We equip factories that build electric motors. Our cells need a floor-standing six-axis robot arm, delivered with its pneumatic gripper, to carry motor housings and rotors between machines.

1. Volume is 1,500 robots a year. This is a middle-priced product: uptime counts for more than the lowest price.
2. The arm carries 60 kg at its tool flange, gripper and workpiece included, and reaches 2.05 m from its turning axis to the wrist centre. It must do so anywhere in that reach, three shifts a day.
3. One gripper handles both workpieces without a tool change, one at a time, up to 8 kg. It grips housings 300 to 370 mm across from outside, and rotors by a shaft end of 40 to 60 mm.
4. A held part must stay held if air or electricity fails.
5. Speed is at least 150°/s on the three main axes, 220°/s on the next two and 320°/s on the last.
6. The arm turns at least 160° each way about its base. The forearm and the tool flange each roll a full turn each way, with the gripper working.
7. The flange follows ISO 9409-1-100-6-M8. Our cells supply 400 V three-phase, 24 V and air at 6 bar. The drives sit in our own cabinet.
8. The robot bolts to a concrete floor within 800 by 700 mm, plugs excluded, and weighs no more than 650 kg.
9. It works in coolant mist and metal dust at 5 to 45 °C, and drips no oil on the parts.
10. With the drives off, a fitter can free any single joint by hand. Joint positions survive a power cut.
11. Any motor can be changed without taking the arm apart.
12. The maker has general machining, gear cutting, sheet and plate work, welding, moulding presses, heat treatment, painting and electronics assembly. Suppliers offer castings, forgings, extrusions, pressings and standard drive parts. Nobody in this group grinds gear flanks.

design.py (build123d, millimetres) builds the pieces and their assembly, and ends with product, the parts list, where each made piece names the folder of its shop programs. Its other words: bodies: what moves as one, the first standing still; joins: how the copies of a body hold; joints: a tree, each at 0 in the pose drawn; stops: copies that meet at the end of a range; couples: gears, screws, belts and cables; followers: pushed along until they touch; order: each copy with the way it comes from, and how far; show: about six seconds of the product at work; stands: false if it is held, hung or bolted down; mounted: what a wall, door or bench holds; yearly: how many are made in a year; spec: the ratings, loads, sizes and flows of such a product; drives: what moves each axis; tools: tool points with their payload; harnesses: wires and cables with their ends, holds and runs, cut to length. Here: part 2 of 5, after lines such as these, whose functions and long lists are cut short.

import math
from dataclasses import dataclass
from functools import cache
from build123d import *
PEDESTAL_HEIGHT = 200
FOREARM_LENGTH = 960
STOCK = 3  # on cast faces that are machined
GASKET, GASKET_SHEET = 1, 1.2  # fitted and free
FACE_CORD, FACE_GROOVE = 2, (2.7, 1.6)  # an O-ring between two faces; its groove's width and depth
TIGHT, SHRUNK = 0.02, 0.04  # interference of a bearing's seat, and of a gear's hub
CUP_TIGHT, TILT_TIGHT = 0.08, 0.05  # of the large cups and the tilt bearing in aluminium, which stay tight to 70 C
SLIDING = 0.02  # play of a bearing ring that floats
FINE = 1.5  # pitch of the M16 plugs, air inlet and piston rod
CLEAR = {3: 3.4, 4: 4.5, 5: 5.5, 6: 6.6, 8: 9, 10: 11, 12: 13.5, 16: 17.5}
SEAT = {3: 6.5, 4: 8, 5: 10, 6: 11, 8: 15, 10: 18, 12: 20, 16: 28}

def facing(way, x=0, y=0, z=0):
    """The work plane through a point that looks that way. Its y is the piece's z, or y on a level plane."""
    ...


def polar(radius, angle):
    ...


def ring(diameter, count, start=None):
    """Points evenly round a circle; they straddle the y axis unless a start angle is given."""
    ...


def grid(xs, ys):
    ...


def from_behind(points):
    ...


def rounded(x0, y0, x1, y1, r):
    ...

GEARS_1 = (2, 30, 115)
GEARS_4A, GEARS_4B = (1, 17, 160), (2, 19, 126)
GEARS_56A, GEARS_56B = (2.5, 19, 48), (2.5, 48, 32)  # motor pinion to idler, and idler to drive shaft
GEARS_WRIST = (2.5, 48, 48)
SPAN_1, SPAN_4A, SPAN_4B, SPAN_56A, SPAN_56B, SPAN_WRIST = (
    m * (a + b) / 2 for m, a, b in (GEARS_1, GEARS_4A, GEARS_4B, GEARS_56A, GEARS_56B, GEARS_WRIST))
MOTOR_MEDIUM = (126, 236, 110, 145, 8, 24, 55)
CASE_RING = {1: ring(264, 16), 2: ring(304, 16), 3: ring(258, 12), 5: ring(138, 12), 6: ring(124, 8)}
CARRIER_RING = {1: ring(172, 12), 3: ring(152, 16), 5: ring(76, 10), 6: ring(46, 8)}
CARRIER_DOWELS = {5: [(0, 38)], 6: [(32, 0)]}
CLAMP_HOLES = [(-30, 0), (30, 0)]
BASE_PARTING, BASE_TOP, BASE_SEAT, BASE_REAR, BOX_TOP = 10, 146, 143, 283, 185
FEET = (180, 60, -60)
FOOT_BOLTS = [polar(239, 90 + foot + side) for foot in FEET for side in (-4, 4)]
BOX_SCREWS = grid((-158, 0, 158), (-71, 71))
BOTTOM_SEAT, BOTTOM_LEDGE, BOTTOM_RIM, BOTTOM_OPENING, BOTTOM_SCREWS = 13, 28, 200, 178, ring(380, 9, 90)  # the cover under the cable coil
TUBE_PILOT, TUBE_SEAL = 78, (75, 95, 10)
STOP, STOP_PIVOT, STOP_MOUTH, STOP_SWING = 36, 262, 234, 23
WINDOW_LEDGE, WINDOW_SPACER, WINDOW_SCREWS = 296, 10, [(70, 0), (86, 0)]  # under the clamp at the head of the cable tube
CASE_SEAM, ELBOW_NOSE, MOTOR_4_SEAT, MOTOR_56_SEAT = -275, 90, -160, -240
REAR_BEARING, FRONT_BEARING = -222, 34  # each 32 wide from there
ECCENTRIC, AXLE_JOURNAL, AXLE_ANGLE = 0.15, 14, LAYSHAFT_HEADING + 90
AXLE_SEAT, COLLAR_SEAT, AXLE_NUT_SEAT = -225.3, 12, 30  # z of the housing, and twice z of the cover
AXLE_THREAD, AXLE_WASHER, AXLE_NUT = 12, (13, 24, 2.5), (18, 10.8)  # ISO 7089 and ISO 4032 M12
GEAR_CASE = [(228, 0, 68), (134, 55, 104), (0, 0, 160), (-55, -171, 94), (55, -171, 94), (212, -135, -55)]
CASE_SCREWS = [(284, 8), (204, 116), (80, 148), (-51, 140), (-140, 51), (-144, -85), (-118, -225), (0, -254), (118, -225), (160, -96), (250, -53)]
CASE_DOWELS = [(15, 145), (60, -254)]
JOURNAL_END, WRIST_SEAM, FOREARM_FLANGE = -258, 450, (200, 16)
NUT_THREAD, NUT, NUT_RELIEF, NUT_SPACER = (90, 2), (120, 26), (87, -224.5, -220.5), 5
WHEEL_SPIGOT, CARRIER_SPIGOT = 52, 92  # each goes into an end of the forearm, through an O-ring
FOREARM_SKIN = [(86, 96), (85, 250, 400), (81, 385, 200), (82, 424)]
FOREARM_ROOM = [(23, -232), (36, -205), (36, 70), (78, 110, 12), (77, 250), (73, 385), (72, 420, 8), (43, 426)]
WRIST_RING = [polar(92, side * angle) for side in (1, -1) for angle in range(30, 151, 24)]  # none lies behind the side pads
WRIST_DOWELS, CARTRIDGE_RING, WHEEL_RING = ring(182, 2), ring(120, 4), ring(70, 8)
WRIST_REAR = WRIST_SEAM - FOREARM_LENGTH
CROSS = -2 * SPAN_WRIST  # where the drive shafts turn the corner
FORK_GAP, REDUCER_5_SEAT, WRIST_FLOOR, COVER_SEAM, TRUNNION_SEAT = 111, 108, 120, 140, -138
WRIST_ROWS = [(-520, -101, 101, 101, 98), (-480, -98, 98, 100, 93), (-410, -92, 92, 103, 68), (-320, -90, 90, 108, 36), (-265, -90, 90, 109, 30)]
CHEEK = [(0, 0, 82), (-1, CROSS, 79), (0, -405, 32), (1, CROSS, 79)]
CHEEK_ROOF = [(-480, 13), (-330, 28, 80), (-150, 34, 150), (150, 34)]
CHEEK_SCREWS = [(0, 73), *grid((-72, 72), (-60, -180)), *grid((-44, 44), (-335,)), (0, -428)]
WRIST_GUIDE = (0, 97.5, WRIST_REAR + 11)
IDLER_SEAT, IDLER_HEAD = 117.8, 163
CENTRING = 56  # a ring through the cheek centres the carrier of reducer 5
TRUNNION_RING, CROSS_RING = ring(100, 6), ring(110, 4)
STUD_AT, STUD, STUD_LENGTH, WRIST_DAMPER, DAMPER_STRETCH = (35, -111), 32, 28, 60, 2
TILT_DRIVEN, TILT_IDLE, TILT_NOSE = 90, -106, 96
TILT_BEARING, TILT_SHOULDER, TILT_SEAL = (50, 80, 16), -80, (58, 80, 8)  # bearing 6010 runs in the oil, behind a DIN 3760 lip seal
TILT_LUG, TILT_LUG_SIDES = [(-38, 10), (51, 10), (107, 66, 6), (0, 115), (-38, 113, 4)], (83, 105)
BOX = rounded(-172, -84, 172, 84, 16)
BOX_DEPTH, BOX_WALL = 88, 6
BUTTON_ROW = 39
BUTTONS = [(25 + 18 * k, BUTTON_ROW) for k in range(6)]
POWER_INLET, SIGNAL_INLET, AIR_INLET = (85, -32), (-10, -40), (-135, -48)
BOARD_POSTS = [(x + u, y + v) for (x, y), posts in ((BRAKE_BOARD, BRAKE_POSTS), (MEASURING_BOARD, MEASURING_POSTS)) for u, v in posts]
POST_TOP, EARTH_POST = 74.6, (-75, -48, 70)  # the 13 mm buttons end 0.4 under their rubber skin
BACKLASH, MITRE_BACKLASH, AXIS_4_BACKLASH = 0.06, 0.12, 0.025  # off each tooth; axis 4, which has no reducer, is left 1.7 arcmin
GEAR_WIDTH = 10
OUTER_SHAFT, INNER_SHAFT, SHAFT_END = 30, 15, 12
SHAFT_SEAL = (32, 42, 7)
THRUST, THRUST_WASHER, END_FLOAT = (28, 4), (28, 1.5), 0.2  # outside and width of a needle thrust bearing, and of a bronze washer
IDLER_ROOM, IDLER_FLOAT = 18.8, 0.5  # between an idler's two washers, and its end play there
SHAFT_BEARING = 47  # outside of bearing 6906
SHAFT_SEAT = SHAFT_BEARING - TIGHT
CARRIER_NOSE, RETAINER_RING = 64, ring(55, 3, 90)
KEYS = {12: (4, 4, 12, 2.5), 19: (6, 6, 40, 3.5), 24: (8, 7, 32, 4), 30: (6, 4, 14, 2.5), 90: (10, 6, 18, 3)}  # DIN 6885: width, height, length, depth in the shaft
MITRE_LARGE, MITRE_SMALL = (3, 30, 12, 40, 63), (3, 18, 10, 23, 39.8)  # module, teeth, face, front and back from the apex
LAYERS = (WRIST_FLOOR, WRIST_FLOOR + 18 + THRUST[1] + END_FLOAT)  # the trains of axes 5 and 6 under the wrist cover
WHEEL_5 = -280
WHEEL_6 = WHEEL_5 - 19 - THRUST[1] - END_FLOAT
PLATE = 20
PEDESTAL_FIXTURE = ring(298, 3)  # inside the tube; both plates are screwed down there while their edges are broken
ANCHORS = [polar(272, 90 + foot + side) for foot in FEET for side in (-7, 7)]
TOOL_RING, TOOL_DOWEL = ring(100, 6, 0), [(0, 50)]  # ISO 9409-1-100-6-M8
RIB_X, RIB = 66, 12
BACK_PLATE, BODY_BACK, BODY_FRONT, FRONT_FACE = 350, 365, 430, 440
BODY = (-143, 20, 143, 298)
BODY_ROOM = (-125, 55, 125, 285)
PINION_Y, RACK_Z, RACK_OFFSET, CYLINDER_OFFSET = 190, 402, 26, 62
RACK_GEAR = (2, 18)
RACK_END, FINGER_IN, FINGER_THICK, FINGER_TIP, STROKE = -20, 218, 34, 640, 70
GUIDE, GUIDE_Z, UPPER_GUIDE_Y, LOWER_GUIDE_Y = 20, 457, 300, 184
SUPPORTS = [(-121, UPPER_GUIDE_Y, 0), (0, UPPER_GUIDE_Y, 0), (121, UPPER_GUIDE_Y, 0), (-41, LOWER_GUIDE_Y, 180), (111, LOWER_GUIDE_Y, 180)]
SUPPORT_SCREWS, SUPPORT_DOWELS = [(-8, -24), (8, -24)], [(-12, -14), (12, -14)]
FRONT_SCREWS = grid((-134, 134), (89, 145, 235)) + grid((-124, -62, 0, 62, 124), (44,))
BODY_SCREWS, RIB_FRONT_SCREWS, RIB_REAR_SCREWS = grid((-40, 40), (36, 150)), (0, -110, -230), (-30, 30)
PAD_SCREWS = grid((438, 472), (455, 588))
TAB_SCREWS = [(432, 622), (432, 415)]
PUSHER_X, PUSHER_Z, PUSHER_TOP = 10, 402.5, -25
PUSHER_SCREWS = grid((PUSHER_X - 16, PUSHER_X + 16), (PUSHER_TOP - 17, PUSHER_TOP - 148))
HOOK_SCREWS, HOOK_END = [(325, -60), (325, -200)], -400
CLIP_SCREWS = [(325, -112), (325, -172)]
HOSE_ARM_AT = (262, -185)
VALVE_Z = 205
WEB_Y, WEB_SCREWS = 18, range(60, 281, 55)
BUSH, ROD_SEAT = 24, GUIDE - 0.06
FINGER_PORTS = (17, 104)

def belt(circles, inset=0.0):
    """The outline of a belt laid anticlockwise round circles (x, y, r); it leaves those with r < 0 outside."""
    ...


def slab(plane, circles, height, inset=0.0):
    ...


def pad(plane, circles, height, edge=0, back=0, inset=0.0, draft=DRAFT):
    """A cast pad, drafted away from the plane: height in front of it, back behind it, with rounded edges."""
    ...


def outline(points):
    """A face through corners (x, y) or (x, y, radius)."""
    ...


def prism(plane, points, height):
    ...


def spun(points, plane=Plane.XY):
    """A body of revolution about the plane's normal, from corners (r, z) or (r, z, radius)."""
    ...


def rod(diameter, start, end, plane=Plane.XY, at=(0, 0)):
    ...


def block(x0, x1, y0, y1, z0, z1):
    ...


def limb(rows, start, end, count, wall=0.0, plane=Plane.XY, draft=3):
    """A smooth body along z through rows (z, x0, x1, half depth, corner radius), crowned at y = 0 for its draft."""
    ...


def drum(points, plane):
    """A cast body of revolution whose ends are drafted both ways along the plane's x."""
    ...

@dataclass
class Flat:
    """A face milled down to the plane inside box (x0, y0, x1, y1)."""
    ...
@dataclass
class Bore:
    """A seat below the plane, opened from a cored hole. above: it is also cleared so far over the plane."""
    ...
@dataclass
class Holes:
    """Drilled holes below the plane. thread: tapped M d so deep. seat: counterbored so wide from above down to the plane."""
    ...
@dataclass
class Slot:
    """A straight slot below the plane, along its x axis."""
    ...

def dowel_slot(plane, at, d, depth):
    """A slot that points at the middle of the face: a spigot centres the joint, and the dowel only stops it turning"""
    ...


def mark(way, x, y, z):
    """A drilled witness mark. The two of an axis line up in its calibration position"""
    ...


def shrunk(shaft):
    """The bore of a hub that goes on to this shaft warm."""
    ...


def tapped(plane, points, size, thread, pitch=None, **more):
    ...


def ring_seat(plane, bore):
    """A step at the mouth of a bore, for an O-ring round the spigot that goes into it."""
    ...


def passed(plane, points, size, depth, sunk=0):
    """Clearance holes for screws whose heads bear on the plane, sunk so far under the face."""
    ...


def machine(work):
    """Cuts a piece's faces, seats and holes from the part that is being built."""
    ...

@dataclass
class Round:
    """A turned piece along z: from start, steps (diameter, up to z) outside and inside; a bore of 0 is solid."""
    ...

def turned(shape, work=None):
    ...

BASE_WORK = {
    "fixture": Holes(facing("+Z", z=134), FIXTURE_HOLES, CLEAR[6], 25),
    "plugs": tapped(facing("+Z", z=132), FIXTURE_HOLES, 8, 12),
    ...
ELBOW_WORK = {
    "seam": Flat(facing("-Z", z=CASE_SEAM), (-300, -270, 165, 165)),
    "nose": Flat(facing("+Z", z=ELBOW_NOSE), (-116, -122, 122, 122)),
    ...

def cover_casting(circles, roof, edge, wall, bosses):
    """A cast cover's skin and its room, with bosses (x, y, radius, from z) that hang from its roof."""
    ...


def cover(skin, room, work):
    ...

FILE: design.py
def forearm_pads():
    """A long flat down each side of the tube, and a boss behind the flange."""
    return [pad(facing("-Y"), rounded(-89, 135, 89, 388, 10), 30, 4, 30), pad(facing("-Y"), rounded(74, 392, 96, 421, 6), 28, 3, 28)]


def forearm_bosses():
    """Inside the tube, behind the equipment holes"""
    return [pad(facing("-Y"), rounded(62, 324, 85, 346, 8), 27, 3, 27), pad(facing("-Y"), rounded(69, 156, 85, 174, 6), 9, 3, 9)]


def forearm_journal():
    """The turned rear end, as corners (r, z): the nut's thread, seats for bearings 32018 and 32020, and the land of a 160 mm lip seal."""
    return Round(JOURNAL_END, [(NUT_THREAD[0], REAR_BEARING), (90 + TIGHT, -186), (96, 30), (100 + TIGHT, FRONT_BEARING + 32), (116, 71), (160, 93), (172, 96)], lead=1).line()[:-2]


def spigot_seat(bore):
    """A bore's corners (r, z) down from its mouth, with the step for an O-ring."""
    step = bore / 2 + FACE_GROOVE[0]
    return [(step, 0), (step, -FACE_GROOVE[1]), (bore / 2 + 0.4, -FACE_GROOVE[1]), (bore / 2, -FACE_GROOVE[1] - 0.4), (bore / 2, -9)]


FOREARM_WORK = {
    "wrist": Holes(facing("+Z", z=WRIST_SEAM), WRIST_RING, CLEAR[8], 18),
    "dowels": Holes(facing("+Z", z=WRIST_SEAM), WRIST_DOWELS, 8, 12, reamed=True),
    "carrier": tapped(facing("+Z", z=WRIST_SEAM - 4), CARTRIDGE_RING, 6, 13),
    "wheel": tapped(facing("-Z", z=JOURNAL_END), WHEEL_RING, 8, 19),
    "equipment": tapped(facing("+X", 89), [(-18, 335), (18, 335)], 8, 16),
    "bracket": tapped(facing("+X", 89), [(0, 165)], 6, 10),
    "boss": tapped(facing("+X", 96), [(-16, 406), (16, 406)], 8, 12),
    "rim": tapped(Plane(Rot(Z=42) * facing("+X", FOREARM_FLANGE[0] / 2, 0, WRIST_SEAM - 8).location), [(0, 0)], 5, 8),
    "mark 4": mark("+Y", 0, 86, 102),
}


def make_forearm():
    with BuildPart() as forearm:
        rim, back = FOREARM_FLANGE[0] / 2, WRIST_SEAM - FOREARM_FLANGE[1]
        flange = [(82, back), (rim, back), (rim, WRIST_SEAM - 1), (rim - 1, WRIST_SEAM), (70.5, WRIST_SEAM), (70, WRIST_SEAM - 0.5), (70, WRIST_SEAM - 4)]
        add(spun([(0, JOURNAL_END), *forearm_journal(), *FOREARM_SKIN, *flange, (0, WRIST_SEAM - 4)]))
        add(forearm_pads())
        add(spun([(0, -300), (FOREARM_ROOM[0][0], -300), *FOREARM_ROOM, (FOREARM_ROOM[-1][0], 490), (0, 490)]) - forearm_bosses(), mode=Mode.SUBTRACT)
        add(rod(NUT[0], *NUT_RELIEF[1:]) - rod(*NUT_RELIEF), mode=Mode.SUBTRACT)
        for bore, mouth in ((WHEEL_SPIGOT, facing("-Z", z=JOURNAL_END)), (CARRIER_SPIGOT, facing("+Z", z=WRIST_SEAM - 4))):
            add(spun([(0, 0), *spigot_seat(bore), (0, spigot_seat(bore)[-1][1])], mouth), mode=Mode.SUBTRACT)
        machine(FOREARM_WORK)
    return forearm.part


@cache
def wrist_skin():
    """The wrist housing with its fork still closed."""
    side = facing("+X")
    with BuildPart() as skin:
        add(limb(WRIST_ROWS, -520, -265, 10, plane=Plane.XY.rotated((0, 0, 90))))
        add(pad(side, rounded(-150, WRIST_REAR - 6, 150, 0, 10), 150, back=150), mode=Mode.INTERSECT)
        add(pad(side, CHEEK, COVER_SEAM + STOCK, inset=-3.7))
        add(pad(facing("-X"), [(0, 0, 74), (0, -275, 58)], 142, 10))
        add(pad(WRIST_WORK["wrist clamp"].plane.offset(-25), rounded(-41, -14, 41, 14, 8), 25, 2))
        add(pad(side, rounded(-120, -270, 120, -160, 10), FORK_GAP, 0, FORK_GAP))
    return skin.part


@cache
def fork_gap():
    side = facing("+X")
    with BuildPart() as gap:
        add(pad(side, rounded(-130, -272, 130, 125, 10), FORK_GAP, 0, FORK_GAP))
        add(pad(side, rounded(-68, -300, 68, -170, 22), 120, 0, 120), mode=Mode.SUBTRACT)
        add(pad(side, rounded(50, -256, 86, -212, 6), 2, 1.5, 50), mode=Mode.SUBTRACT)  # calibration lug
        add(pad(side, rounded(70, -234, 93, -214, 4), 1, 0.8, 42), mode=Mode.SUBTRACT)  # and its step
        add(spun([(0, REDUCER_5_SEAT - STOCK), (47.5, REDUCER_5_SEAT - STOCK), (50, 115), (0, 115)], side), mode=Mode.SUBTRACT)
        add(pad(facing("-X", 115, 0, -SPAN_WRIST), [(0, 0, 22)], 19, 5), mode=Mode.SUBTRACT)  # boss for the idler pin
        add(pad(facing("+X", -FORK_GAP), [(*STUD_AT, STUD / 2)], STUD_LENGTH, 3), mode=Mode.SUBTRACT)  # stud for the damper
    return gap.part


@cache
def wrist_room():
    with BuildPart() as room:
        add(pad(facing("+X", COVER_SEAM + STOCK), CHEEK, 30, 3, COVER_SEAM + STOCK - WRIST_FLOOR, 9))
        add([rod(16, 110, COVER_SEAM + STOCK, facing("+X"), at) for at in CHEEK_SCREWS], mode=Mode.SUBTRACT)
        add(rod(88, 0, 125, facing("+X", z=CROSS)))
        add([pad(facing("-X"), rounded(-48, -300, 48, -182, 14), 130, 6), pad(facing("-X"), rounded(-57, -320, 57, -182, 14), 96, 6, 66)])
        add(pad(facing("+X"), rounded(-28, -385, 28, -309, 12), 125))
        add(spun([(0, -553), (65, -550), (65, -470), (54, -460), (54, -182, 12), (0, -182)]))
        add(limb(WRIST_ROWS, -486, -305, 8, 10, Plane.XY.rotated((0, 0, 90))))
        add(rod(32, -12, 0, WRIST_WORK["oil"].plane), mode=Mode.SUBTRACT)
    return room.part


WRIST_WORK = {
    "rear": Flat(facing("-Z", z=WRIST_REAR), (-105, -105, 105, 105), 7),
    "pilot": Bore(facing("-Z", z=WRIST_REAR), 140, 19, 128),  # it runs 3 past the heads of the shaft carrier's screws
    "O-ring": ring_seat(facing("-Z", z=WRIST_REAR), 140),
    "forearm": tapped(facing("-Z", z=WRIST_REAR), WRIST_RING, 8, 17),
    "dowel": Holes(facing("-Z", z=WRIST_REAR), WRIST_DOWELS[:1], 8, 11, reamed=True),
    "dowel slot": dowel_slot(facing("-Z", z=WRIST_REAR), WRIST_DOWELS[1], 8, 10),
    "seam": Flat(facing("+X", COVER_SEAM), (-88, -445, 88, 86)),
    "cover": tapped(facing("+X", COVER_SEAM), CHEEK_SCREWS, 6, 14),
    "cross seat": Bore(facing("+X", 111, 0, CROSS), 126, 0, 86, 0, 10),
    "cross": Bore(facing("+X", 111, 0, CROSS), 96, 80, 86),
    "cross screws": tapped(facing("+X", 111, 0, CROSS), CROSS_RING, 5, 14),
    "idler face": Bore(facing("+X", IDLER_SEAT, 0, -SPAN_WRIST), 34, 0, 0, 0, 4),
    "idler": Holes(facing("+X", IDLER_SEAT, 0, -SPAN_WRIST), [(0, 0)], SHAFT_END, 15, reamed=True),
    "axis 5": Bore(facing("+X", WRIST_FLOOR), CENTRING, 17, 0, 0, 1),
    "seat": Bore(facing("-X", REDUCER_5_SEAT), 97, 0, CENTRING, 0, 4),
    "carrier": passed(facing("+X", 116), CARRIER_RING[5], 6, 12, 5),
    "carrier dowel": Holes(facing("+X", WRIST_FLOOR), CARRIER_DOWELS[5], 8, 16, reamed=True),
    "guide face": Flat(facing("+Y", *WRIST_GUIDE), (-30, -16, 30, 12)),
    "guide": tapped(facing("+Y", *WRIST_GUIDE), [(0, 0)], 8, 15),
    "trunnion face": Bore(facing("-X", TRUNNION_SEAT), 118, 0, 0, 0, 5),
    "trunnion": Bore(facing("-X", TRUNNION_SEAT), 82, 29),
    "trunnion screws": tapped(facing("-X", TRUNNION_SEAT), TRUNNION_RING, 6, 15),
    "wrist clamp": tapped(facing("-X", -108, 0, -462), CLAMP_HOLES, 6, 12),
    "cheek clamp": tapped(facing("-X", -142, 0, -105), CLAMP_HOLES, 6, 12),
    "oil": tapped(facing("-X", -100, 0, -400), [(0, 0)], 16, 17, FINE, seat=26, above=6),
    "drain": tapped(facing("-X", -141, 0, -205), [(0, 0)], 16, 15, FINE, seat=26, above=2),
    "mark 5": mark("+Y", -122, 70.7, 0),
}


def make_wrist_housing():
    with BuildPart() as housing:
        add(wrist_skin())
        add(fork_gap(), mode=Mode.SUBTRACT)
        add(wrist_room(), mode=Mode.SUBTRACT)
        machine(WRIST_WORK)
    return housing.part


@cache
def wrist_cover_casting():
    return cover_casting([(z, -y, r) for y, z, r in CHEEK], CHEEK_ROOF, 17, 5, [(z, y, 8, -STOCK) for y, z in CHEEK_SCREWS] + [(-SPAN_WRIST, 0, 4, 19.5)])


WRIST_COVER_WORK = {
    "seam": Flat(facing("-Z"), (-86, -88, 442, 88)),
    "idler keeper": Bore(facing("-Z", -SPAN_WRIST, 0, IDLER_HEAD + 0.4 - COVER_SEAM - GASKET), 32, 0, 0, 0, 4),
    "screws": passed(facing("+Z", z=13), [(z, y) for y, z in CHEEK_SCREWS], 6, 15, 24),
}


def make_wrist_cover():
    return cover(*wrist_cover_casting(), WRIST_COVER_WORK)


@cache
def tilt_skin():
    with BuildPart() as skin:
        add(drum([(0, TILT_IDLE - 4.5), (65, TILT_IDLE - 4.5), (82, -84, 12), (82, TILT_DRIVEN + 4.5), (0, TILT_DRIVEN + 4.5)], facing("+X")))
        add(drum([(0, 0), (78, 0), (74, TILT_NOSE + 4.5), (0, TILT_NOSE + 4.5)], Plane.XY.rotated((0, 0, 90))))
        near, far = TILT_LUG_SIDES
        add(prism(facing("-X"), TILT_LUG, -TILT_IDLE) & pad(facing("+Y"), rounded(near, 0, far, 125, 4), 110, back=110))  # it meets the damper
    return skin.part


@cache
def tilt_room():
    with BuildPart() as room:
        add(drum([(0, -140), (34, -140), (34, TILT_SHOULDER + 6), (62, TILT_SHOULDER + 6), (72, -64, 6), (72, 62, 4), (56, 66), (56, 125), (0, 125)], facing("+X")))
        add(drum([(0, 0), (46, 0), (46, 130), (0, 130)], Plane.XY.rotated((0, 0, 90))))
        add(rod(30, -12, 0, TILT_WORK["oil"].plane), mode=Mode.SUBTRACT)
    return room.part


TILT_WORK = {
    "driven": Flat(facing("+X", TILT_DRIVEN), (-86, -86, 86, 86), 5),
    "reducer 5": Bore(facing("+X", TILT_DRIVEN), 120, 28, 110),
    "case 5": tapped(facing("+X", TILT_DRIVEN), CASE_RING[5], 6, 15),
    "idle": Flat(facing("-X", TILT_IDLE), (-86, -86, 86, 86), 6),
    "bearing": Bore(facing("-X", TILT_IDLE), TILT_BEARING[1] - TILT_TIGHT, TILT_SHOULDER - TILT_IDLE, 66, 0),
    "seal": Bore(facing("-X", TILT_IDLE), TILT_SEAL[1], TILT_SEAL[2] + 1.5, TILT_SEAL[1] - 1),
    "nose": Bore(facing("+Z", z=TILT_NOSE), 154, 0, 88, 0, 5),
    "reducer 6": Bore(facing("+Z", z=TILT_NOSE), 100, 44, 90),
    "case 6": tapped(facing("+Z", z=TILT_NOSE), CASE_RING[6], 6, 15),
    "oil": tapped(facing("-Z", z=-80), [(0, 0)], 16, 16, FINE, seat=26, above=3),
    "mark 5": mark("+Y", -76, 82, 0),
    "mark 6": mark("+Y", 0, 74.5, 88),
}


def make_tilt_housing():
    with BuildPart() as housing:
        add(tilt_skin())
        add(tilt_room(), mode=Mode.SUBTRACT)
        machine(TILT_WORK)
    return housing.part


@cache
def box_casting():
    bosses = [(x, y, 10, -STOCK) for x, y in BOX_SCREWS] + [(x, y, 3.5, POST_TOP - 2) for x, y in BOARD_POSTS]
    bosses += [(*EARTH_POST[:2], 7, EARTH_POST[2] - 2), (-110, 76, 8, -STOCK), (110, 76, 8, -STOCK)]
    return cover_casting(BOX, [(-200, BOX_DEPTH), (200, BOX_DEPTH)], 10, BOX_WALL, bosses)


BOX_WORK = {
    "seam": Flat(facing("-Z"), (-176, -88, 176, 88)),
    "posts": tapped(facing("-Z", z=POST_TOP), from_behind(BOARD_POSTS), 3, 8, seat=12, above=3),
    "earth": tapped(facing("-Z", *EARTH_POST), [(0, 0)], 5, 11, seat=18, above=3),
    "screws": passed(facing("+Z", z=69), BOX_SCREWS, 6, 71, 20),
    "buttons": Holes(facing("+Z", z=BOX_DEPTH), BUTTONS, 13, 8),
    "guard": tapped(facing("+Z", z=BOX_DEPTH), [(6, BUTTON_ROW), (134, BUTTON_ROW)], 4, 8),
    "plate": tapped(facing("+Z", z=BOX_DEPTH), [(-104, BUTTON_ROW), (-16, BUTTON_ROW)], 4, 8),
    "power": Flat(facing("+Z", *POWER_INLET, BOX_DEPTH - BOX_WALL - 1), (-40, -18, 40, 18), 8),
    "power screws": tapped(facing("+Z", *POWER_INLET, BOX_DEPTH), grid((-51.5, 51.5), (-16, 16)), 4, 8),  # Han 16 B cut-out
    "signal": Holes(facing("+Z", z=BOX_DEPTH), [SIGNAL_INLET], 23, 8),
    "signal screws": tapped(facing("+Z", *SIGNAL_INLET, BOX_DEPTH), ring(40, 4), 4, 8),
    "air": tapped(facing("+Z", z=BOX_DEPTH), [AIR_INLET], 16, 11, FINE),
    "roof": Flat(facing("+Y", y=81), (-176, 30, 176, 92), 4),
    "roof screws": tapped(facing("+Y", y=81), [(-110, 55), (110, 55)], 4, 9),
}


def make_connector_box():
    return cover(*box_casting(), BOX_WORK)


# ================================================================ gears and shafts
# The steel is quenched and tempered to 30 HRC in the bar, and the teeth are cut last, true to the ground bore within 0.02.
# Axis 4 has no reducer, so its teeth are hardened after hobbing, and its seats then ground true to them; motor 4 comes with a hardened, crowned pinion.
def half_tooth(module, teeth, radius, backlash):
    """Half the angle that an involute tooth takes up at this radius, in degrees."""
    involute = lambda angle: math.tan(angle) - angle
    base = module * teeth / 2 * math.cos(math.radians(20))
    return math.degrees((math.pi / 2 - backlash / module) / teeth + involute(math.radians(20)) - involute(math.acos(min(base / radius, 1))))


def toothed(module, teeth, start, end, backlash=BACKLASH):
    """An involute spur wheel, with a tooth on +x."""
    pitch = module * teeth / 2
    root, tip = pitch - 1.25 * module, pitch + module
    foot = max(root, pitch * math.cos(math.radians(20)))
    edges = []
    for k in range(teeth):
        at = lambda r, side, n=k: Vector(*polar(r, 360 * n / teeth + side * half_tooth(module, teeth, r, backlash)), start)
        for side in (-1, 1):
            edges.append(Edge.make_three_point_arc(at(foot, side), at(0.55 * foot + 0.45 * tip, side), at(tip, side)))
            if foot > root:
                edges.append(Edge.make_line(at(root, side), at(foot, side)))
        edges += [Edge.make_line(at(tip, -1), at(tip, 1)), Edge.make_line(at(root, 1), at(root, -1, k + 1))]
    return Solid.extrude(Face(Wire(edges)), (0, 0, end - start))


def keyway_top(shaft):
    width, height, length, depth = KEYS[shaft]
    return shaft / 2 - depth + height + 0.2


def keyway(shaft, start, end):
    return block(0, keyway_top(shaft), -KEYS[shaft][0] / 2, KEYS[shaft][0] / 2, start, end)


def key_plane(shaft, z):
    return facing("+X", shaft / 2 - KEYS[shaft][3], 0, z)


def key(shaft, plane=Plane.XY):
    width, height, length, depth = KEYS[shaft]
    return slab(plane, [(0, side * (length - width) / 2, width / 2) for side in (-1, 1)], height)


@dataclass
class Gear:
    """A spur gear: a hub from z = 0, then the teeth."""
    module: float
    teeth: int
    hub: tuple
    bore: float
    keyed: bool = True
    width: float = GEAR_WIDTH
    windows: tuple = ()
    backlash: float = BACKLASH

    def blank(self):
        end = self.hub[1] + self.width
        return Round(0, [self.hub, (self.module * (self.teeth + 2), end)], [(shrunk(self.bore) if self.keyed else self.bore, end)])

    def work(self):
        if not self.windows:
            return {}
        circle, count, d = self.windows
        return {"windows": Holes(facing("+Z", z=self.hub[1] + self.width), ring(circle, count), d, self.width + 1)}


GEARS = {
    "pinion_1": Gear(*GEARS_1[:2], (40, 18), 24, width=20),
    "centre_gear": Gear(*GEARS_1[::2], (112, 4), 90, width=18, windows=(166, 8, 40)),
    "lay_gear": Gear(*GEARS_4A[::2], (42, 10), OUTER_SHAFT, width=13, windows=(98, 6, 34), backlash=AXIS_4_BACKLASH),
    "pinion_56": Gear(*GEARS_56A[:2], (32, 33), 19, width=12),
    "wheel_5": Gear(*GEARS_56B[::2], (38, 9), OUTER_SHAFT),
    "wheel_6": Gear(*GEARS_56B[::2], (28, 6), SHAFT_END),
    "wrist_gear_5": Gear(*GEARS_WRIST[:2], (38, 8), OUTER_SHAFT, windows=(76, 6, 25)),
    "wrist_gear_6": Gear(*GEARS_WRIST[:2], (28, 6), SHAFT_END, windows=(76, 6, 25)),
    "idler": Gear(*GEARS_WRIST[:2], (30, IDLER_ROOM - IDLER_FLOAT - GEAR_WIDTH), 21, False, windows=(76, 6, 25)),
}


def spur_gear(gear):
    end = gear.hub[1] + gear.width
    with BuildPart() as wheel:
        add(gear.blank().solid())
        machine(gear.work())
        if gear.keyed:
            add(keyway(gear.bore, 0, end), mode=Mode.SUBTRACT)
        add(toothed(gear.module, gear.teeth, -1, end + 1, gear.backlash), mode=Mode.INTERSECT)
    return wheel.part


def make_pinion_1():
    return spur_gear(GEARS["pinion_1"])


def make_centre_gear():
    return spur_gear(GEARS["centre_gear"])


def make_lay_gear():
    return spur_gear(GEARS["lay_gear"])


def make_pinion_56():
    return spur_gear(GEARS["pinion_56"])


def make_wheel_5():
    return spur_gear(GEARS["wheel_5"])


def make_wheel_6():
    return spur_gear(GEARS["wheel_6"])


def make_wrist_gear_5():
    return spur_gear(GEARS["wrist_gear_5"])


def make_wrist_gear_6():
    return spur_gear(GEARS["wrist_gear_6"])


def make_idler():
    return spur_gear(GEARS["idler"])

WHEEL_4 = Round(-2, [(GEARS_4B[0] * (GEARS_4B[2] + 2), 22), (WHEEL_SPIGOT - 0.02, 30)], [(SHAFT_BEARING + SLIDING, 10), (SHAFT_SEAL[1], 18), (36, 30)])
WHEEL_4_WORK = {
    "screws": passed(facing("-Z", z=9), WHEEL_RING, 8, 14, 11),
    "windows": Holes(facing("-Z", z=WHEEL_4.start), ring(172, 8), 46, 25),
    "fixture": Holes(facing("-Z", z=WHEEL_4.start), ring(216, 4, 0), CLEAR[6], 25),
}


def make_wheel_4():
    with BuildPart() as wheel:
        add(WHEEL_4.solid())
        machine(WHEEL_4_WORK)
        add(toothed(*GEARS_4B[::2], -3, 31, AXIS_4_BACKLASH), mode=Mode.INTERSECT)
    return wheel.part


NEEDLE_CUP = (21, 12)  # outside and width of HK1512
LAY_START, LAY_SHOULDER, LAYSHAFT_KEY, LAY_END, LAY_FLOAT = -283, -256, -245, -227, 0.4
LAYSHAFT_BLANK = Round(LAY_START, [(GEARS_4B[0] * (GEARS_4B[1] + 2), LAY_SHOULDER), (OUTER_SHAFT, LAY_END)],
                       [(NEEDLE_CUP[0], LAY_START + NEEDLE_CUP[1] + 1), (18, LAY_END - NEEDLE_CUP[1] - 1), (NEEDLE_CUP[0], LAY_END)])
AXLE_COLLAR = (CASE_SEAM - GASKET - COLLAR_SEAT, LAY_START - THRUST_WASHER[1] - LAY_FLOAT / 2)
AXLE_TRACK, AXLE_RELIEF = (AXLE_COLLAR[1], AXLE_SEAT - 0.5), (9.4, -307, -304)
AXLE = Round(-324, [(AXLE_THREAD, AXLE_RELIEF[2]), (AXLE_JOURNAL - 0.01, AXLE_COLLAR[0]), (THRUST_WASHER[0], AXLE_COLLAR[1]),
                    (INNER_SHAFT + 4 * ECCENTRIC, AXLE_TRACK[1]), (AXLE_JOURNAL - 0.01, AXLE_SEAT + 10.5)], lead=0.6)
AXLE_WORK = {"slot": Slot(facing("-Z", z=AXLE.start), AXLE_THREAD + 3, 2, 2.5)}  # for a screwdriver; it lies along the throw


def make_layshaft():
    with BuildPart() as shaft:
        add(LAYSHAFT_BLANK.solid())
        add(toothed(*GEARS_4B[:2], LAY_START - 1, LAY_END + 1, AXIS_4_BACKLASH), mode=Mode.INTERSECT)
        add(key(OUTER_SHAFT, key_plane(OUTER_SHAFT, LAYSHAFT_KEY)), mode=Mode.SUBTRACT)
    return shaft.part


def make_eccentric_axle():
    with BuildPart() as axle:
        add(AXLE.solid())
        add(rod(INNER_SHAFT + 2, *AXLE_TRACK) - rod(INNER_SHAFT, *AXLE_TRACK, at=(ECCENTRIC, 0)), mode=Mode.SUBTRACT)
        add(rod(AXLE_JOURNAL, *AXLE_RELIEF[1:]) - rod(*AXLE_RELIEF), mode=Mode.SUBTRACT)
        machine(AXLE_WORK)
    return axle.part


def mitre_flank(module, teeth, count=3):
    """Points (half gap, height over the pitch cone) up a flank at the heel, from the base circle to past the tip."""
    virtual = teeth * math.sqrt(2)
    pitch = module * virtual / 2
    low, high = max(pitch * math.cos(math.radians(20)), pitch - module), pitch + 1.1 * module
    gaps = [polar(r, 180 / virtual - half_tooth(module, virtual, r, MITRE_BACKLASH)) for r in (low + (high - low) * k / (count - 1) for k in range(count))]
    return [(half + MITRE_BACKLASH / 4, r - pitch) for r, half in gaps]


def mitre_lines(sizes, bore):
    """A mitre gear's blank about z from its apex, as corners (r, z) outside and inside."""
    module, teeth, face, front, back = sizes
    r, rise, hub = module * teeth / 2, module / math.sqrt(2), max(bore / 2 + 4.5, THRUST[0] / 2)
    toe = 1 - face / (r * math.sqrt(2))
    tip = (toe * (r + rise), toe * (r - rise))
    outside = [tip, (r + rise, r - rise), (r - 5, r + 5), (hub, r + 5), (hub, back - 0.5), (hub - 0.5, back)]
    fit = shrunk(bore) / 2
    return outside, [tip, (sum(tip) - front, front), (fit + 0.5, front), (fit, front + 0.5), (fit, back - 0.5), (fit + 0.5, back)]


def mitre_gear(sizes, bore):
    module, teeth, face, front, back = sizes
    r = module * teeth / 2
    flank = mitre_flank(module, teeth)
    outside, inside = mitre_lines(sizes, bore)

    def section(scale):
        at = lambda half, up: Vector(r + up / math.sqrt(2), half, r - up / math.sqrt(2)) * scale
        left, right = ([at(side * half, up) for half, up in [(0.85 * flank[0][0], -1.25 * module), *flank]] for side in (1, -1))
        return Wire([Edge.make_line(right[0], left[0]), Edge.make_line(*left[:2]), Edge.make_three_point_arc(*left[1:]),
                     Edge.make_line(left[3], right[3]), Edge.make_three_point_arc(*right[:0:-1]), Edge.make_line(right[1], right[0])])

    gap = Solid.make_loft([section(0.6), section(1.05)], ruled=True)
    with BuildPart() as gear:
        add(spun(outside + inside[:0:-1]))
        add(keyway(bore, 0, back), mode=Mode.SUBTRACT)
        add([Rot(Z=360 * (k + 0.5) / teeth) * gap for k in range(teeth)], mode=Mode.SUBTRACT)
    return gear.part


def make_large_mitre():
    return mitre_gear(MITRE_LARGE, OUTER_SHAFT)


def make_small_mitre():
    return mitre_gear(MITRE_SMALL, SHAFT_END)


# The wrist's shafts, measured from the apex of their mitre gears. Each gear stops on a shoulder, or on a bearing that does.
APEX = FOREARM_LENGTH + CROSS
TUBE_BORE, INNER_SEAL = 20, 3
TUBE_START, TUBE_END, OUTER_END = MITRE_SMALL[4] + THRUST[1], LAYERS[0] + 18, APEX - WHEEL_5 + 19
FRONT_SHOULDER, REAR_SHOULDER = MITRE_LARGE[4] + 9, APEX - WHEEL_5 - 9
CUP_SEATS = [(NEEDLE_CUP[0], TUBE_START + NEEDLE_CUP[1] + 1), (TUBE_BORE, TUBE_END - NEEDLE_CUP[1] - 1), (NEEDLE_CUP[0], TUBE_END)]


def spindle_shape(shoulder):
    return Round(MITRE_SMALL[3], [(SHAFT_END, MITRE_SMALL[4]), (INNER_SHAFT, shoulder), (SHAFT_END, shoulder + 16)], lead=0.3)


SHAFTS = {
    "outer_shaft": Round(
        TUBE_START,
        [(OUTER_SHAFT, FRONT_SHOULDER), (SHAFT_SEAL[0], FRONT_SHOULDER + 14), (33, REAR_SHOULDER - 14), (SHAFT_SEAL[0], REAR_SHOULDER), (OUTER_SHAFT, OUTER_END)],
        [(NEEDLE_CUP[0], CUP_SEATS[0][1] + INNER_SEAL), (TUBE_BORE, OUTER_END - NEEDLE_CUP[1] - 1), (NEEDLE_CUP[0], OUTER_END)], 0.3),
    "inner_shaft": spindle_shape(APEX - WHEEL_6),
    "cross_tube": Round(TUBE_START, [(OUTER_SHAFT, FRONT_SHOULDER), (33, WRIST_FLOOR - 9), (OUTER_SHAFT, TUBE_END)], CUP_SEATS, 0.3),
    "tilt_tube": Round(TUBE_START, [(36, 50), (OUTER_SHAFT, TUBE_END)], CUP_SEATS, 0.3),
    "cross_shaft": spindle_shape(LAYERS[1]),
}
STEADY_AT = 520  # a bush halfway along the outer shaft lifts the inner one's whirling speed from 1,900 to 7,700 rpm; it runs at 2,460


def key_planes(name):
    d, end = SHAFTS[name].outside[-1]
    inset = KEYS[d][2] / 2 + 2
    return [key_plane(d, SHAFTS[name].start + inset + 10 * (name == "tilt_tube")), key_plane(d, end - inset)]


def keyed_shaft(name):
    with BuildPart() as shaft:
        add(SHAFTS[name].solid())
        add([key(SHAFTS[name].outside[-1][0], plane) for plane in key_planes(name)], mode=Mode.SUBTRACT)
    return shaft.part


def make_outer_shaft():
    return keyed_shaft("outer_shaft")


def make_inner_shaft():
    return keyed_shaft("inner_shaft")


def make_cross_tube():
    return keyed_shaft("cross_tube")


def make_tilt_tube():
    return keyed_shaft("tilt_tube")


def make_cross_shaft():
    return keyed_shaft("cross_shaft")


# ================================================================ turned pieces
CABLE_TUBE = Round(115, [(106, 121), (TUBE_PILOT - 0.05, BASE_SEAT), (76, 278), (TUBE_SEAL[0], 300)], [(66, 300)], 1)
# The harness rubs on this, not on steel. It hangs by its flange on the tube's upper end, under the cable seal and the window clamp
TUBE_LINER = Round(107, [(65.5, 300), (74, 303)], [(58, 303)], 1.2)
CABLE_TUBE_WORK = {"screws": passed(facing("-Z", z=115), BASE_WORK["tube screws"].points, 5, 7)}
STOP_PIN = Round(157 - STOP_PIVOT, [(STOP, 14)], lead=1)
STOP_PIN_WORK = {"pivot": Holes(facing("-Y", y=-STOP / 2), [(0, 0)], 12.1, STOP + 1)}
MOTOR_ADAPTER = Round(-20, [(219, 0), (179.95, 20)], [(MOTOR_MEDIUM[2], 20)])
MOTOR_ADAPTER_WORK = {
    "screws": passed(facing("-Z", z=-11), ELBOW_WORK["adapter"].points, 6, 12, 9),
    "motor": tapped(facing("+Z", z=20), ring(MOTOR_MEDIUM[3], 4), 8, 18),
    "oil": Holes(facing("+Z", z=20), [(0, 76), (-76, 0)], 16, 41, 15, pitch=FINE),
}
BEARING_SPACER = Round(0, [(104, NUT_SPACER)], [(90.2, NUT_SPACER)])
CENTRING_RING = Round(REDUCER_5_SEAT - 4, [(CENTRING - 0.01, REDUCER_5_SEAT), (CENTRING + SHRUNK, WRIST_FLOOR - 1)], [(46, WRIST_FLOOR - 1)])
# Two O-rings in its grooves hold it in the drawn bore of the outer shaft, and let it find the inner one's line
STEADY_BUSH = Round(0, [(TUBE_BORE - 0.4, 20)], [(INNER_SHAFT + 0.1, 20)])
STEADY_CORD, STEADY_GROOVES = 1.5, [(17.6, 3, 5), (17.6, 15, 17)]
PINION_SPACER = Round(0, [(32, 14)], [(25.4, 14)])
SHAFT_CARRIER = Round(MITRE_LARGE[4], [(CARRIER_NOSE, APEX - WRIST_SEAM - 10), (139.95, APEX - WRIST_SEAM + 4), (CARRIER_SPIGOT - 0.2, APEX - WRIST_SEAM + 11)],
                      [(SHAFT_BEARING, FRONT_SHOULDER), (SHAFT_SEAL[1], FRONT_SHOULDER + 9), (39, 175), (42, APEX - WRIST_SEAM + 11)])
SHAFT_CARRIER_WORK = {"screws": passed(facing("+Z", z=APEX - WRIST_SEAM + 4), CARTRIDGE_RING, 6, 15),
                      "retainer": tapped(facing("-Z", z=SHAFT_CARRIER.start), RETAINER_RING, 3, 7)}
CROSS_CARRIER = Round(MITRE_LARGE[4], [(95.95, 111), (124, WRIST_FLOOR)], [(SHAFT_SEAT, 72), (42, 111), (SHAFT_SEAT, WRIST_FLOOR)])
CROSS_CARRIER_WORK = {"screws": passed(facing("+Z", z=115), CROSS_RING, 5, 5, 5)}
# An idler pin is pressed home to its shoulder, which leaves the idlers their float between the washers
IDLER_PIN = Round(-14, [(SHAFT_END + SHRUNK, 0), (INNER_SHAFT, 2 * IDLER_ROOM + 3 * THRUST_WASHER[1]), (26, IDLER_HEAD - IDLER_SEAT)], lead=0.3)
SHORT_IDLER_PIN = Round(-14, [(SHAFT_END + SHRUNK, 0), (INNER_SHAFT, IDLER_ROOM + 2 * THRUST_WASHER[1]), (26, 25)], lead=0.3)
# Reducer 5 locates the tilt housing, so the bearing floats on the trunnion
TRUNNION = Round(-TILT_SHOULDER, [(TILT_BEARING[0] - SLIDING, TILT_BEARING[2] - TILT_SHOULDER + 0.5), (TILT_SEAL[0], 112), (81.95, -TRUNNION_SEAT), (116, 148)],
                 [(25, 130), (0, 148)], 1)
TRUNNION_WORK = {"screws": passed(facing("+Z", z=142), TRUNNION_RING, 6, 5, 6)}
TOOL_FLANGE = Round(-22, [(80, -18), (125, 0)], [(30, -7), (63, 0)])  # ISO 9409-1-100-6-M8
TOOL_FLANGE_WORK = {
    "screws": passed(facing("+Z", z=-14), CARRIER_RING[6], 6, 9, 7),
    "tool": tapped(facing("+Z"), TOOL_RING, 8, 21),
    "dowel": Holes(facing("+Z"), TOOL_DOWEL, 8, 11, reamed=True),
    "carrier dowel slot": dowel_slot(facing("-Z", z=TOOL_FLANGE.start), *from_behind(CARRIER_DOWELS[6]), 8, 11),
    "mark 6": mark("+Y", 0, 62.5, -12),
}
GRIPPER_ADAPTER = Round(-6, [(62.95, 0), (170, 20)], [(40, 20)], 1)
GRIPPER_ADAPTER_WORK = {
    "screws": passed(facing("+Z", z=11), TOOL_RING, 8, 12, 9),
    "dowel slot": dowel_slot(facing("-Z"), *TOOL_DOWEL, 8, 11),
    "ribs": passed(facing("-Z", z=7), grid((-RIB_X, RIB_X), RIB_REAR_SCREWS), 6, 14, 7),
}
PINION_PIN = Round(BODY_BACK, [(10 + 2 * TIGHT, 373), (16, 391.8), (9.95, BODY_FRONT + 8)])
HOSE_ARM = Round(0, [(16, 150)], lead=1)
HOSE_ARM_WORK = {"screw": tapped(facing("-Z"), [(0, 0)], 8, 16)}
PUSHER = Round(-102, [(34, 0)], lead=3)
PUSHER_WORK = {"rod": tapped(facing("+Z"), [(0, 0)], 16, 36, FINE)}
RACK_PINION = Round(392, [(RACK_GEAR[0] * (RACK_GEAR[1] + 2), 412), (22, BODY_FRONT - 0.2)], [(10, BODY_FRONT - 0.2)])


def make_cable_tube():
    return turned(CABLE_TUBE, CABLE_TUBE_WORK)


def make_tube_liner():
    return turned(TUBE_LINER)


def make_centring_ring():
    return turned(CENTRING_RING)


def make_steady_bush():
    with BuildPart() as bush:
        add(STEADY_BUSH.solid())
        add([rod(TUBE_BORE, start, end) - rod(d, start, end) for d, start, end in STEADY_GROOVES], mode=Mode.SUBTRACT)
    return bush.part


def make_short_idler_pin():
    return turned(SHORT_IDLER_PIN)


def make_stop_pin():
    return turned(STOP_PIN, STOP_PIN_WORK)


def make_motor_adapter():
    return turned(MOTOR_ADAPTER, MOTOR_ADAPTER_WORK)


def make_bearing_spacer():
    return turned(BEARING_SPACER)


def make_pinion_spacer():
    return turned(PINION_SPACER)


def make_shaft_carrier():
    return turned(SHAFT_CARRIER, SHAFT_CARRIER_WORK)


def make_cross_carrier():
    return turned(CROSS_CARRIER, CROSS_CARRIER_WORK)


def make_idler_pin():
    return turned(IDLER_PIN)


def make_trunnion():
    return turned(TRUNNION, TRUNNION_WORK)


def make_tool_flange():
    return turned(TOOL_FLANGE, TOOL_FLANGE_WORK)


def make_gripper_adapter():
    return turned(GRIPPER_ADAPTER, GRIPPER_ADAPTER_WORK)


def make_pinion_pin():
    return turned(PINION_PIN)


def make_hose_arm():
    return turned(HOSE_ARM, HOSE_ARM_WORK)


def make_pusher():
    return turned(PUSHER, PUSHER_WORK)


def make_rack_pinion():
    with BuildPart() as pinion:
        add(RACK_PINION.solid())
        add(toothed(*RACK_GEAR, 380, FRONT_FACE), mode=Mode.INTERSECT)
    return pinion.part


# ================================================================ pieces cut from plate
@dataclass
class Plate:
    """A flat piece on z = 0: its outline, the openings that are cut with it, and what is drilled or milled afterwards."""
    edge: Face
    thickness: float
    openings: list = ()
    work: dict = None

    def profile(self):
        with BuildSketch() as sketch:
            add(self.edge)
            if self.openings:
                add(self.openings, mode=Mode.SUBTRACT)
        return sketch.sketch

    def part(self):
        with BuildPart() as plate:
            extrude(self.profile(), self.thickness, dir=(0, 0, 1))
            machine(self.work or {})
        return plate.part


def shape(circles, inset=0.0):
    return Face(belt(circles, inset))


def circles_at(points, diameter):
    return [shape([(x, y, diameter / 2)]) for x, y in points]


def lobed(reach):
    return shape([(*polar(r, 90 + foot + side), size) for foot in sorted(FEET) for r, side, size in ((reach, -9, 28), (reach, 9, 28), (90, 60, 128))])


def at_supports(points):
    return [(x + u, y + (-v if turn else v)) for x, y, turn in SUPPORTS for u, v in points]


def gasket(circles, width, holes, boss, dowels=()):
    """A flat seal round a cover's rim, with a land round each screw."""
    with BuildSketch() as opening:
        add(shape(circles, width))
        add(circles_at([*holes, *dowels], boss), mode=Mode.SUBTRACT)
    return Plate(shape(circles, 0.5), GASKET_SHEET, [*opening.faces(), *circles_at(holes, CLEAR[6]), *circles_at(dowels, 8.4)])


PEDESTAL_WORK = {"fixture": passed(facing("+Z", z=PLATE), PEDESTAL_FIXTURE, 6, PLATE + 1)}
PEDESTAL_FOOT = Plate(lobed(272), PLATE, circles_at([(0, 0)], 280), {**PEDESTAL_WORK, "anchors": passed(facing("+Z", z=PLATE), ANCHORS, 16, PLATE + 1)})
PEDESTAL_TOP = Plate(lobed(240), PLATE, circles_at([(0, 0)], 280), {**PEDESTAL_WORK, "bolts": tapped(facing("+Z", z=PLATE), FOOT_BOLTS, 16, PLATE + 5)})
# One under each foot takes the pull of its bolts straight to the anchors, past the tube's wall
PEDESTAL_GUSSET = Plate(outline([(12, 0), (128, 0), (128, 20), (96, PEDESTAL_HEIGHT - 2 * PLATE), (12, PEDESTAL_HEIGHT - 2 * PLATE),
                                 (0, PEDESTAL_HEIGHT - 2 * PLATE - 12), (0, 12)]), 15)
# Clamp and cap close on the neck of the cable seal, and only its rubber touches the harness
MAIN_BUNDLE, WINDOW_BORE, WINDOW_CAP_SCREWS = 36, 44, [(-30, 0), (30, 0)]
WINDOW_CLAMP = Plate(
    outline([(0, -37), (11, -37, 3), (22, -30, 6), (36, -12, 6), (96, -12, 6), (96, 12, 6), (36, 12, 6), (22, 30, 6), (11, 37, 3), (0, 37)]), 16, circles_at([(0, 0)], WINDOW_BORE),
    {"screws": Holes(facing("+Z", z=16), WINDOW_SCREWS, 9, 17), "cap": tapped(facing("-X", z=8), WINDOW_CAP_SCREWS, 5, 12)})
WINDOW_CAP = Plate(
    outline([(0, 37), (-14, 37, 3), (-14, 25, 1), (-30, 12, 6), (-30, -12, 6), (-14, -25, 1), (-14, -37, 3), (0, -37)]), 16, circles_at([(0, 0)], WINDOW_BORE),
    {"screws": passed(facing("-X", -14, 0, 8), WINDOW_CAP_SCREWS, 5, 14)})
BOTTOM_COVER = Plate(shape([(0, 0, BOTTOM_RIM)]), 3, circles_at(BOTTOM_SCREWS, CLEAR[6]))
BOTTOM_GASKET = gasket([(0, 0, BOTTOM_RIM)], 20, BOTTOM_SCREWS, 18)
ELBOW_GASKET = gasket(GEAR_CASE, 8, CASE_SCREWS, 18, CASE_DOWELS)
WRIST_GASKET = gasket(CHEEK, 8, CHEEK_SCREWS, 15)
BOX_GASKET = gasket(BOX, 10, BOX_SCREWS, 20)
BEARING_RETAINER = Plate(shape([(0, 0, CARRIER_NOSE / 2)]), 2, circles_at([(0, 0)], 43) + circles_at(RETAINER_RING, CLEAR[3]))
BUTTON_GUARD = Plate(shape(rounded(-1, BUTTON_ROW - 13, 141, BUTTON_ROW + 13, 6)), 4, circles_at(BUTTONS, 13) + circles_at(BOX_WORK["guard"].points, CLEAR[4]))
BUTTON_SKIN = Plate(BUTTON_GUARD.edge, GASKET_SHEET, circles_at(BOX_WORK["guard"].points, CLEAR[4]))
# Its engraved words tell the fitter to prop the arm before he frees a brake
PROP_PLATE = Plate(shape(rounded(-111, BUTTON_ROW - 13, -9, BUTTON_ROW + 13, 6)), 3, circles_at(BOX_WORK["plate"].points, CLEAR[4]))
BOX_ROOF = Plate(shape([(-164, 40, 8), (164, 40, 8), (157, 92, 15), (0, 77, 41), (-157, 92, 15)]), 3,
                 [*circles_at(BOX_WORK["roof screws"].points, CLEAR[4]), outline([(-14, 107, 2), (-2, 121), (-26, 121)])])
GUIDE_FOOT = Plate(outline([(-11, -12, 6), (11, -12, 6), (11, 40, 2), (-11, 40, 2)]), 20, work={"screw": passed(facing("+Z", z=20), [(0, 0)], 8, 21)})
GUIDE_LEAN = 50
GUIDE_HEEL = -9 - 12 / math.tan(math.radians(GUIDE_LEAN))
WRIST_GUIDE_FOOT = Plate(outline([(GUIDE_HEEL, 0), (14, 0), (14, 12), (-9, 12)]), 20, work={"screw": passed(facing("+Y", 0, 12, 10), [(0, 0)], 8, 13)})

# Ribs, hook, fingers and pads are drawn with x along the gripper's z.
GRIPPER_RIB = Plate(
    outline([(20, -44), (140, -44, 20), (290, -255, 15), (BACK_PLATE, -255), (BACK_PLATE, 44), (20, 44)]), RIB,
    [outline([(160, -10, 8), (295, -200, 8), (295, -10, 12)])],
    {"adapter": tapped(facing("-X", 20, 0, RIB / 2), [(y, 0) for y in RIB_REAR_SCREWS], 6, 19),
     "plate": tapped(facing("+X", BACK_PLATE, 0, RIB / 2), [(y, 0) for y in RIB_FRONT_SCREWS], 6, 19),
     "valve": tapped(facing("+Y", VALVE_Z, 44, RIB / 2), [(0, 0)], 6, 14),
     "clamp": tapped(facing("+Y", 82, 44, RIB / 2), CLAMP_HOLES, 6, 12),
     "web": passed(facing("+Z", z=RIB), grid(WEB_SCREWS, [WEB_Y]), 6, RIB + 1),
     "hose arm": passed(facing("+Z", z=RIB), [HOSE_ARM_AT], 8, RIB + 1),
     "hook": tapped(facing("+Z", z=RIB), HOOK_SCREWS, 10, RIB + 4)})
# It ties the ribs together against loads from the side
GRIPPER_WEB = Plate(
    shape(rounded(RIB / 2 - RIB_X, WEB_SCREWS[0] - 15, RIB_X - RIB / 2, WEB_SCREWS[-1] + 15, 2)), RIB, circles_at(grid([0], WEB_SCREWS[1::2]), 60),
    {way: tapped(facing(way, side * (RIB_X - RIB / 2), 0, RIB / 2), [(side * z, 0) for z in WEB_SCREWS], 6, 15) for way, side in (("+X", 1), ("-X", -1))})
GRIPPER_PLATE = Plate(
    outline([(-88, -330, 25), (-20, -330, 15), (-20, -255, 15), (RIB_X + RIB / 2, -255, 2), (RIB_X + RIB / 2, 60, 20), (55, 90, 20), (55, 170, 12), (-88, 170, 12)]), BODY_BACK - BACK_PLATE,
    [shape(rounded(-25, 102, 33, 142, 12))],
    {"ribs": passed(facing("+Z", z=15), grid((-RIB_X, RIB_X), RIB_FRONT_SCREWS), 6, 16),
     "body": passed(facing("-Z"), BODY_SCREWS, 8, 16),
     "cylinder": passed(facing("-Z"), from_behind(PUSHER_SCREWS), 6, 16)})
FRONT_PLATE = Plate(
    shape(rounded(*BODY, 4)), FRONT_FACE - BODY_FRONT,
    [*(shape([(x - 26, y, 13), (x + 26, y, 13)]) for x, y in grid((-79, 79), (89, 148, 241))), shape([(0, 91, 14), (0, 144, 14)]), *circles_at([(0, 246)], 20)],
    {"screws": passed(facing("+Z", z=4), FRONT_SCREWS, 6, 5, 6),
     "spare": Holes(facing("+Z", z=10), grid((-70, -52, 52, 70), (277,)) + grid((-105, -81, -31, 31, 81, 105), (31,)), 3.7, 12),
     "supports": tapped(facing("+Z", z=10), at_supports(SUPPORT_SCREWS), 6, 13),
     "dowels": Holes(facing("+Z", z=10), at_supports(SUPPORT_DOWELS), 4, 12, reamed=True),
     "pin": Holes(facing("+Z", z=10), [(0, PINION_Y)], 10, 12, reamed=True)})
HOOK = Plate(
    outline([(305, -20, 6), (305, -335, 6), (325, -345, 6), (325, HOOK_END, 6), (425, HOOK_END), (425, -215, 6), (385, -195, 10), (385, -20, 6)]), 20,
    work={"screws": passed(facing("-Z", z=11), from_behind(HOOK_SCREWS), 10, 10, 11),
          "clip": tapped(facing("-Z"), from_behind(CLIP_SCREWS), 5, 11),
          "toe": tapped(facing("-Y", PUSHER_Z, HOOK_END, 10), [(-12, 0), (12, 0)], 8, 20)})
HOOK_TOE = Plate(shape(rounded(-15, -22.5, 92, 22.5, 4)), 15, work={"screws": passed(facing("+Z", z=7), [(82, -12), (82, 12)], 8, 8, 8)})
RACK_LUG = Plate(shape([(0, 0, 11), (0, CYLINDER_OFFSET - RACK_OFFSET, 11)]), 10,
                 work={"screws": passed(facing("+Z", z=10), [(0, 0), (0, CYLINDER_OFFSET - RACK_OFFSET)], 8, 11)})
FINGER_PAD = Plate(shape(rounded(422, 440, 488, 603, 3)), 8, work={"screws": passed(facing("+Z", z=3), PAD_SCREWS, 5, 4, 5)})
PAD_FACING = Plate(FINGER_PAD.edge, 2, circles_at(PAD_SCREWS, SEAT[5]))
SENSOR_TAB = Plate(shape(rounded(-10, -12, 85, 12, 5)), 4, [*circles_at([(0, 0)], CLEAR[5]), shape([(50, 0, 6), (72, 0, 6)])])
ROD_SUPPORT = Plate(shape(rounded(-17, -34, 17, 16, 4)), 33, work={
    "bush": Holes(facing("+X", 17, 0, GUIDE_Z - FRONT_FACE), [(0, 0)], BUSH, 36, reamed=True),
    "dowels": Holes(facing("-Z"), SUPPORT_DOWELS, 4, 7, reamed=True),
    "screws": passed(facing("+Z", z=26), SUPPORT_SCREWS, 6, 27, 7)})
HOSE_CLIP = Plate(shape(rounded(-22, -45, 22, 45, 4)), 18, work={
    "hoses": Holes(facing("+X", 22, 0, 10), [(-6, 0), (6, 0)], 8, 45),
    "screws": passed(facing("+Z", z=12), [(0, -30), (0, 30)], 5, 13, 6)})

GRIPPER_BODY = Plate(shape(rounded(*BODY, 4)), BODY_FRONT - BODY_BACK, work={
    "room": Flat(facing("+Z", z=8), BODY_ROOM, BODY_FRONT - BODY_BACK - 8),
    "front": tapped(facing("+Z", z=BODY_FRONT - BODY_BACK), FRONT_SCREWS, 6, 14),
    "back": tapped(facing("-Z"), BODY_SCREWS, 8, 13),
    "pin": Holes(facing("-Z"), [(0, PINION_Y)], 10, 10, reamed=True),
    "hoses": Holes(facing("-Z"), [(-side * x, PINION_Y - side * CYLINDER_OFFSET) for side in (1, -1) for x in FINGER_PORTS], 16, 9),
    **{f"rack {way}": Holes(facing(way, side * BODY[2], PINION_Y - side * RACK_OFFSET, RACK_Z - BODY_BACK), [(0, 0)], BUSH, 20, reamed=True)
       for way, side in (("+X", 1), ("-X", -1))},
    **{f"cylinder {way}": passed(facing(way, side * (BODY[2] - 9), PINION_Y - side * CYLINDER_OFFSET, RACK_Z - BODY_BACK), [(0, 0)], 8, 10, 9)
       for way, side in (("+X", 1), ("-X", -1))},
    **{f"access {way}": Holes(facing(way, side * BODY[2], PINION_Y, RACK_Z - BODY_BACK), [(RACK_OFFSET, 0), (CYLINDER_OFFSET, 0)], 14, 19)
       for way, side in (("+X", 1), ("-X", -1))},  # for a driver, to the lugs' screws
    **{f"side {way}": tapped(facing(way, side * BODY[2], 42, RACK_Z - BODY_BACK), [(0, 0)], 6, 8) for way, side in (("+X", 1), ("-X", -1))},
    **{f"top slot {x}": Flat(facing("+Y", x, BODY_ROOM[3] - 1, 34), (-24, -11, 24, 11), BODY[3] - BODY_ROOM[3] + 1) for x in (-80, 0, 80)},
    "top": tapped(facing("+Y", y=BODY[3]), grid((-122, -40, 40, 122), (14, 52)), 6, 10)})


def finger(heel, rack_y, guides, inner):
    """A finger that ends at y = heel; inner is the way its gripping face looks. Its own rod is fast in it, and slides in the supports."""
    near, far = (FINGER_THICK, 0) if inner == "+Z" else (0, FINGER_THICK)
    seen = lambda points, way: points if way == "+Z" else from_behind(points)
    outer = "-Z" if inner == "+Z" else "+Z"
    edge = outline([(385, heel, 10), (490, heel, 24), (490, FINGER_TIP, 20), (420, FINGER_TIP, 6), (420, 345, 40), (385, 295, 30)])
    return Plate(edge, FINGER_THICK, work={
        **{name: Holes(facing(inner, z=near), seen([(GUIDE_Z, y)], inner), d, FINGER_THICK + 2, reamed=True) for name, (y, d) in guides.items()},
        "pad": tapped(facing(inner, z=near), seen(PAD_SCREWS + TAB_SCREWS, inner), 5, 15),
        "pocket": Flat(facing(inner, 455, 370, (near + far) / 2), (-13, -42, 13, 32), FINGER_THICK / 2),
        "outer pocket": Flat(facing(outer, 455, 378, abs(far - 4)), (-13, -42, 13, 42), 4),
        "tip": tapped(facing(outer, 458, 616, abs(far - 10)), [(0, 0)], 6, 10, seat=20, above=10),
        "spare": tapped(facing(outer, z=far), seen(grid((438, 472), (485, 520, 555)), outer), 6, 10),
        "rack": passed(facing(outer, z=(near + far) / 2), seen([(RACK_Z, rack_y)], outer), 8, 18, 17)})


RIGHT_FINGER = finger(146, PINION_Y - RACK_OFFSET, {"rod": (LOWER_GUIDE_Y, ROD_SEAT), "bush": (UPPER_GUIDE_Y, BUSH)}, "+Z")
LEFT_FINGER = finger(195, PINION_Y + RACK_OFFSET, {"rod": (UPPER_GUIDE_Y, ROD_SEAT)}, "-Z")


def make_pedestal_foot():
    return PEDESTAL_FOOT.part()


def make_pedestal_top():
    return PEDESTAL_TOP.part()


def make_pedestal_gusset():
    return PEDESTAL_GUSSET.part()


def make_window_clamp():
    return WINDOW_CLAMP.part()


def make_window_cap():
    return WINDOW_CAP.part()


def make_bottom_cover():
    return BOTTOM_COVER.part()


def make_bottom_gasket():
    return BOTTOM_GASKET.part()


def make_bearing_retainer():
    return BEARING_RETAINER.part()


def make_elbow_gasket():
    return ELBOW_GASKET.part()


def make_wrist_gasket():
    return WRIST_GASKET.part()


def make_box_gasket():
    return BOX_GASKET.part()


def make_button_guard():
    return BUTTON_GUARD.part()


def make_button_skin():
    return BUTTON_SKIN.part()


def make_box_roof():
    return BOX_ROOF.part()


def make_prop_plate():
    return PROP_PLATE.part()


def make_guide_foot():
    return GUIDE_FOOT.part()


def make_wrist_guide_foot():
    return WRIST_GUIDE_FOOT.part()


def make_gripper_web():
    return GRIPPER_WEB.part()


def make_gripper_rib():
    return GRIPPER_RIB.part()


def make_gripper_plate():
    return GRIPPER_PLATE.part()


def make_front_plate():
    return FRONT_PLATE.part()


def make_hook():
    return HOOK.part()


def make_hook_toe():
    return HOOK_TOE.part()


def make_rack_lug():
    return RACK_LUG.part()


def make_finger_pad():
    return FINGER_PAD.part()


def make_pad_facing():
    return PAD_FACING.part()


def make_sensor_tab():
    return SENSOR_TAB.part()


def make_rod_support():
    return ROD_SUPPORT.part()


def make_hose_clip():
    return HOSE_CLIP.part()


def make_right_finger():
    return RIGHT_FINGER.part()


def make_left_finger():
    return LEFT_FINGER.part()


def make_gripper_body():
    return GRIPPER_BODY.part()
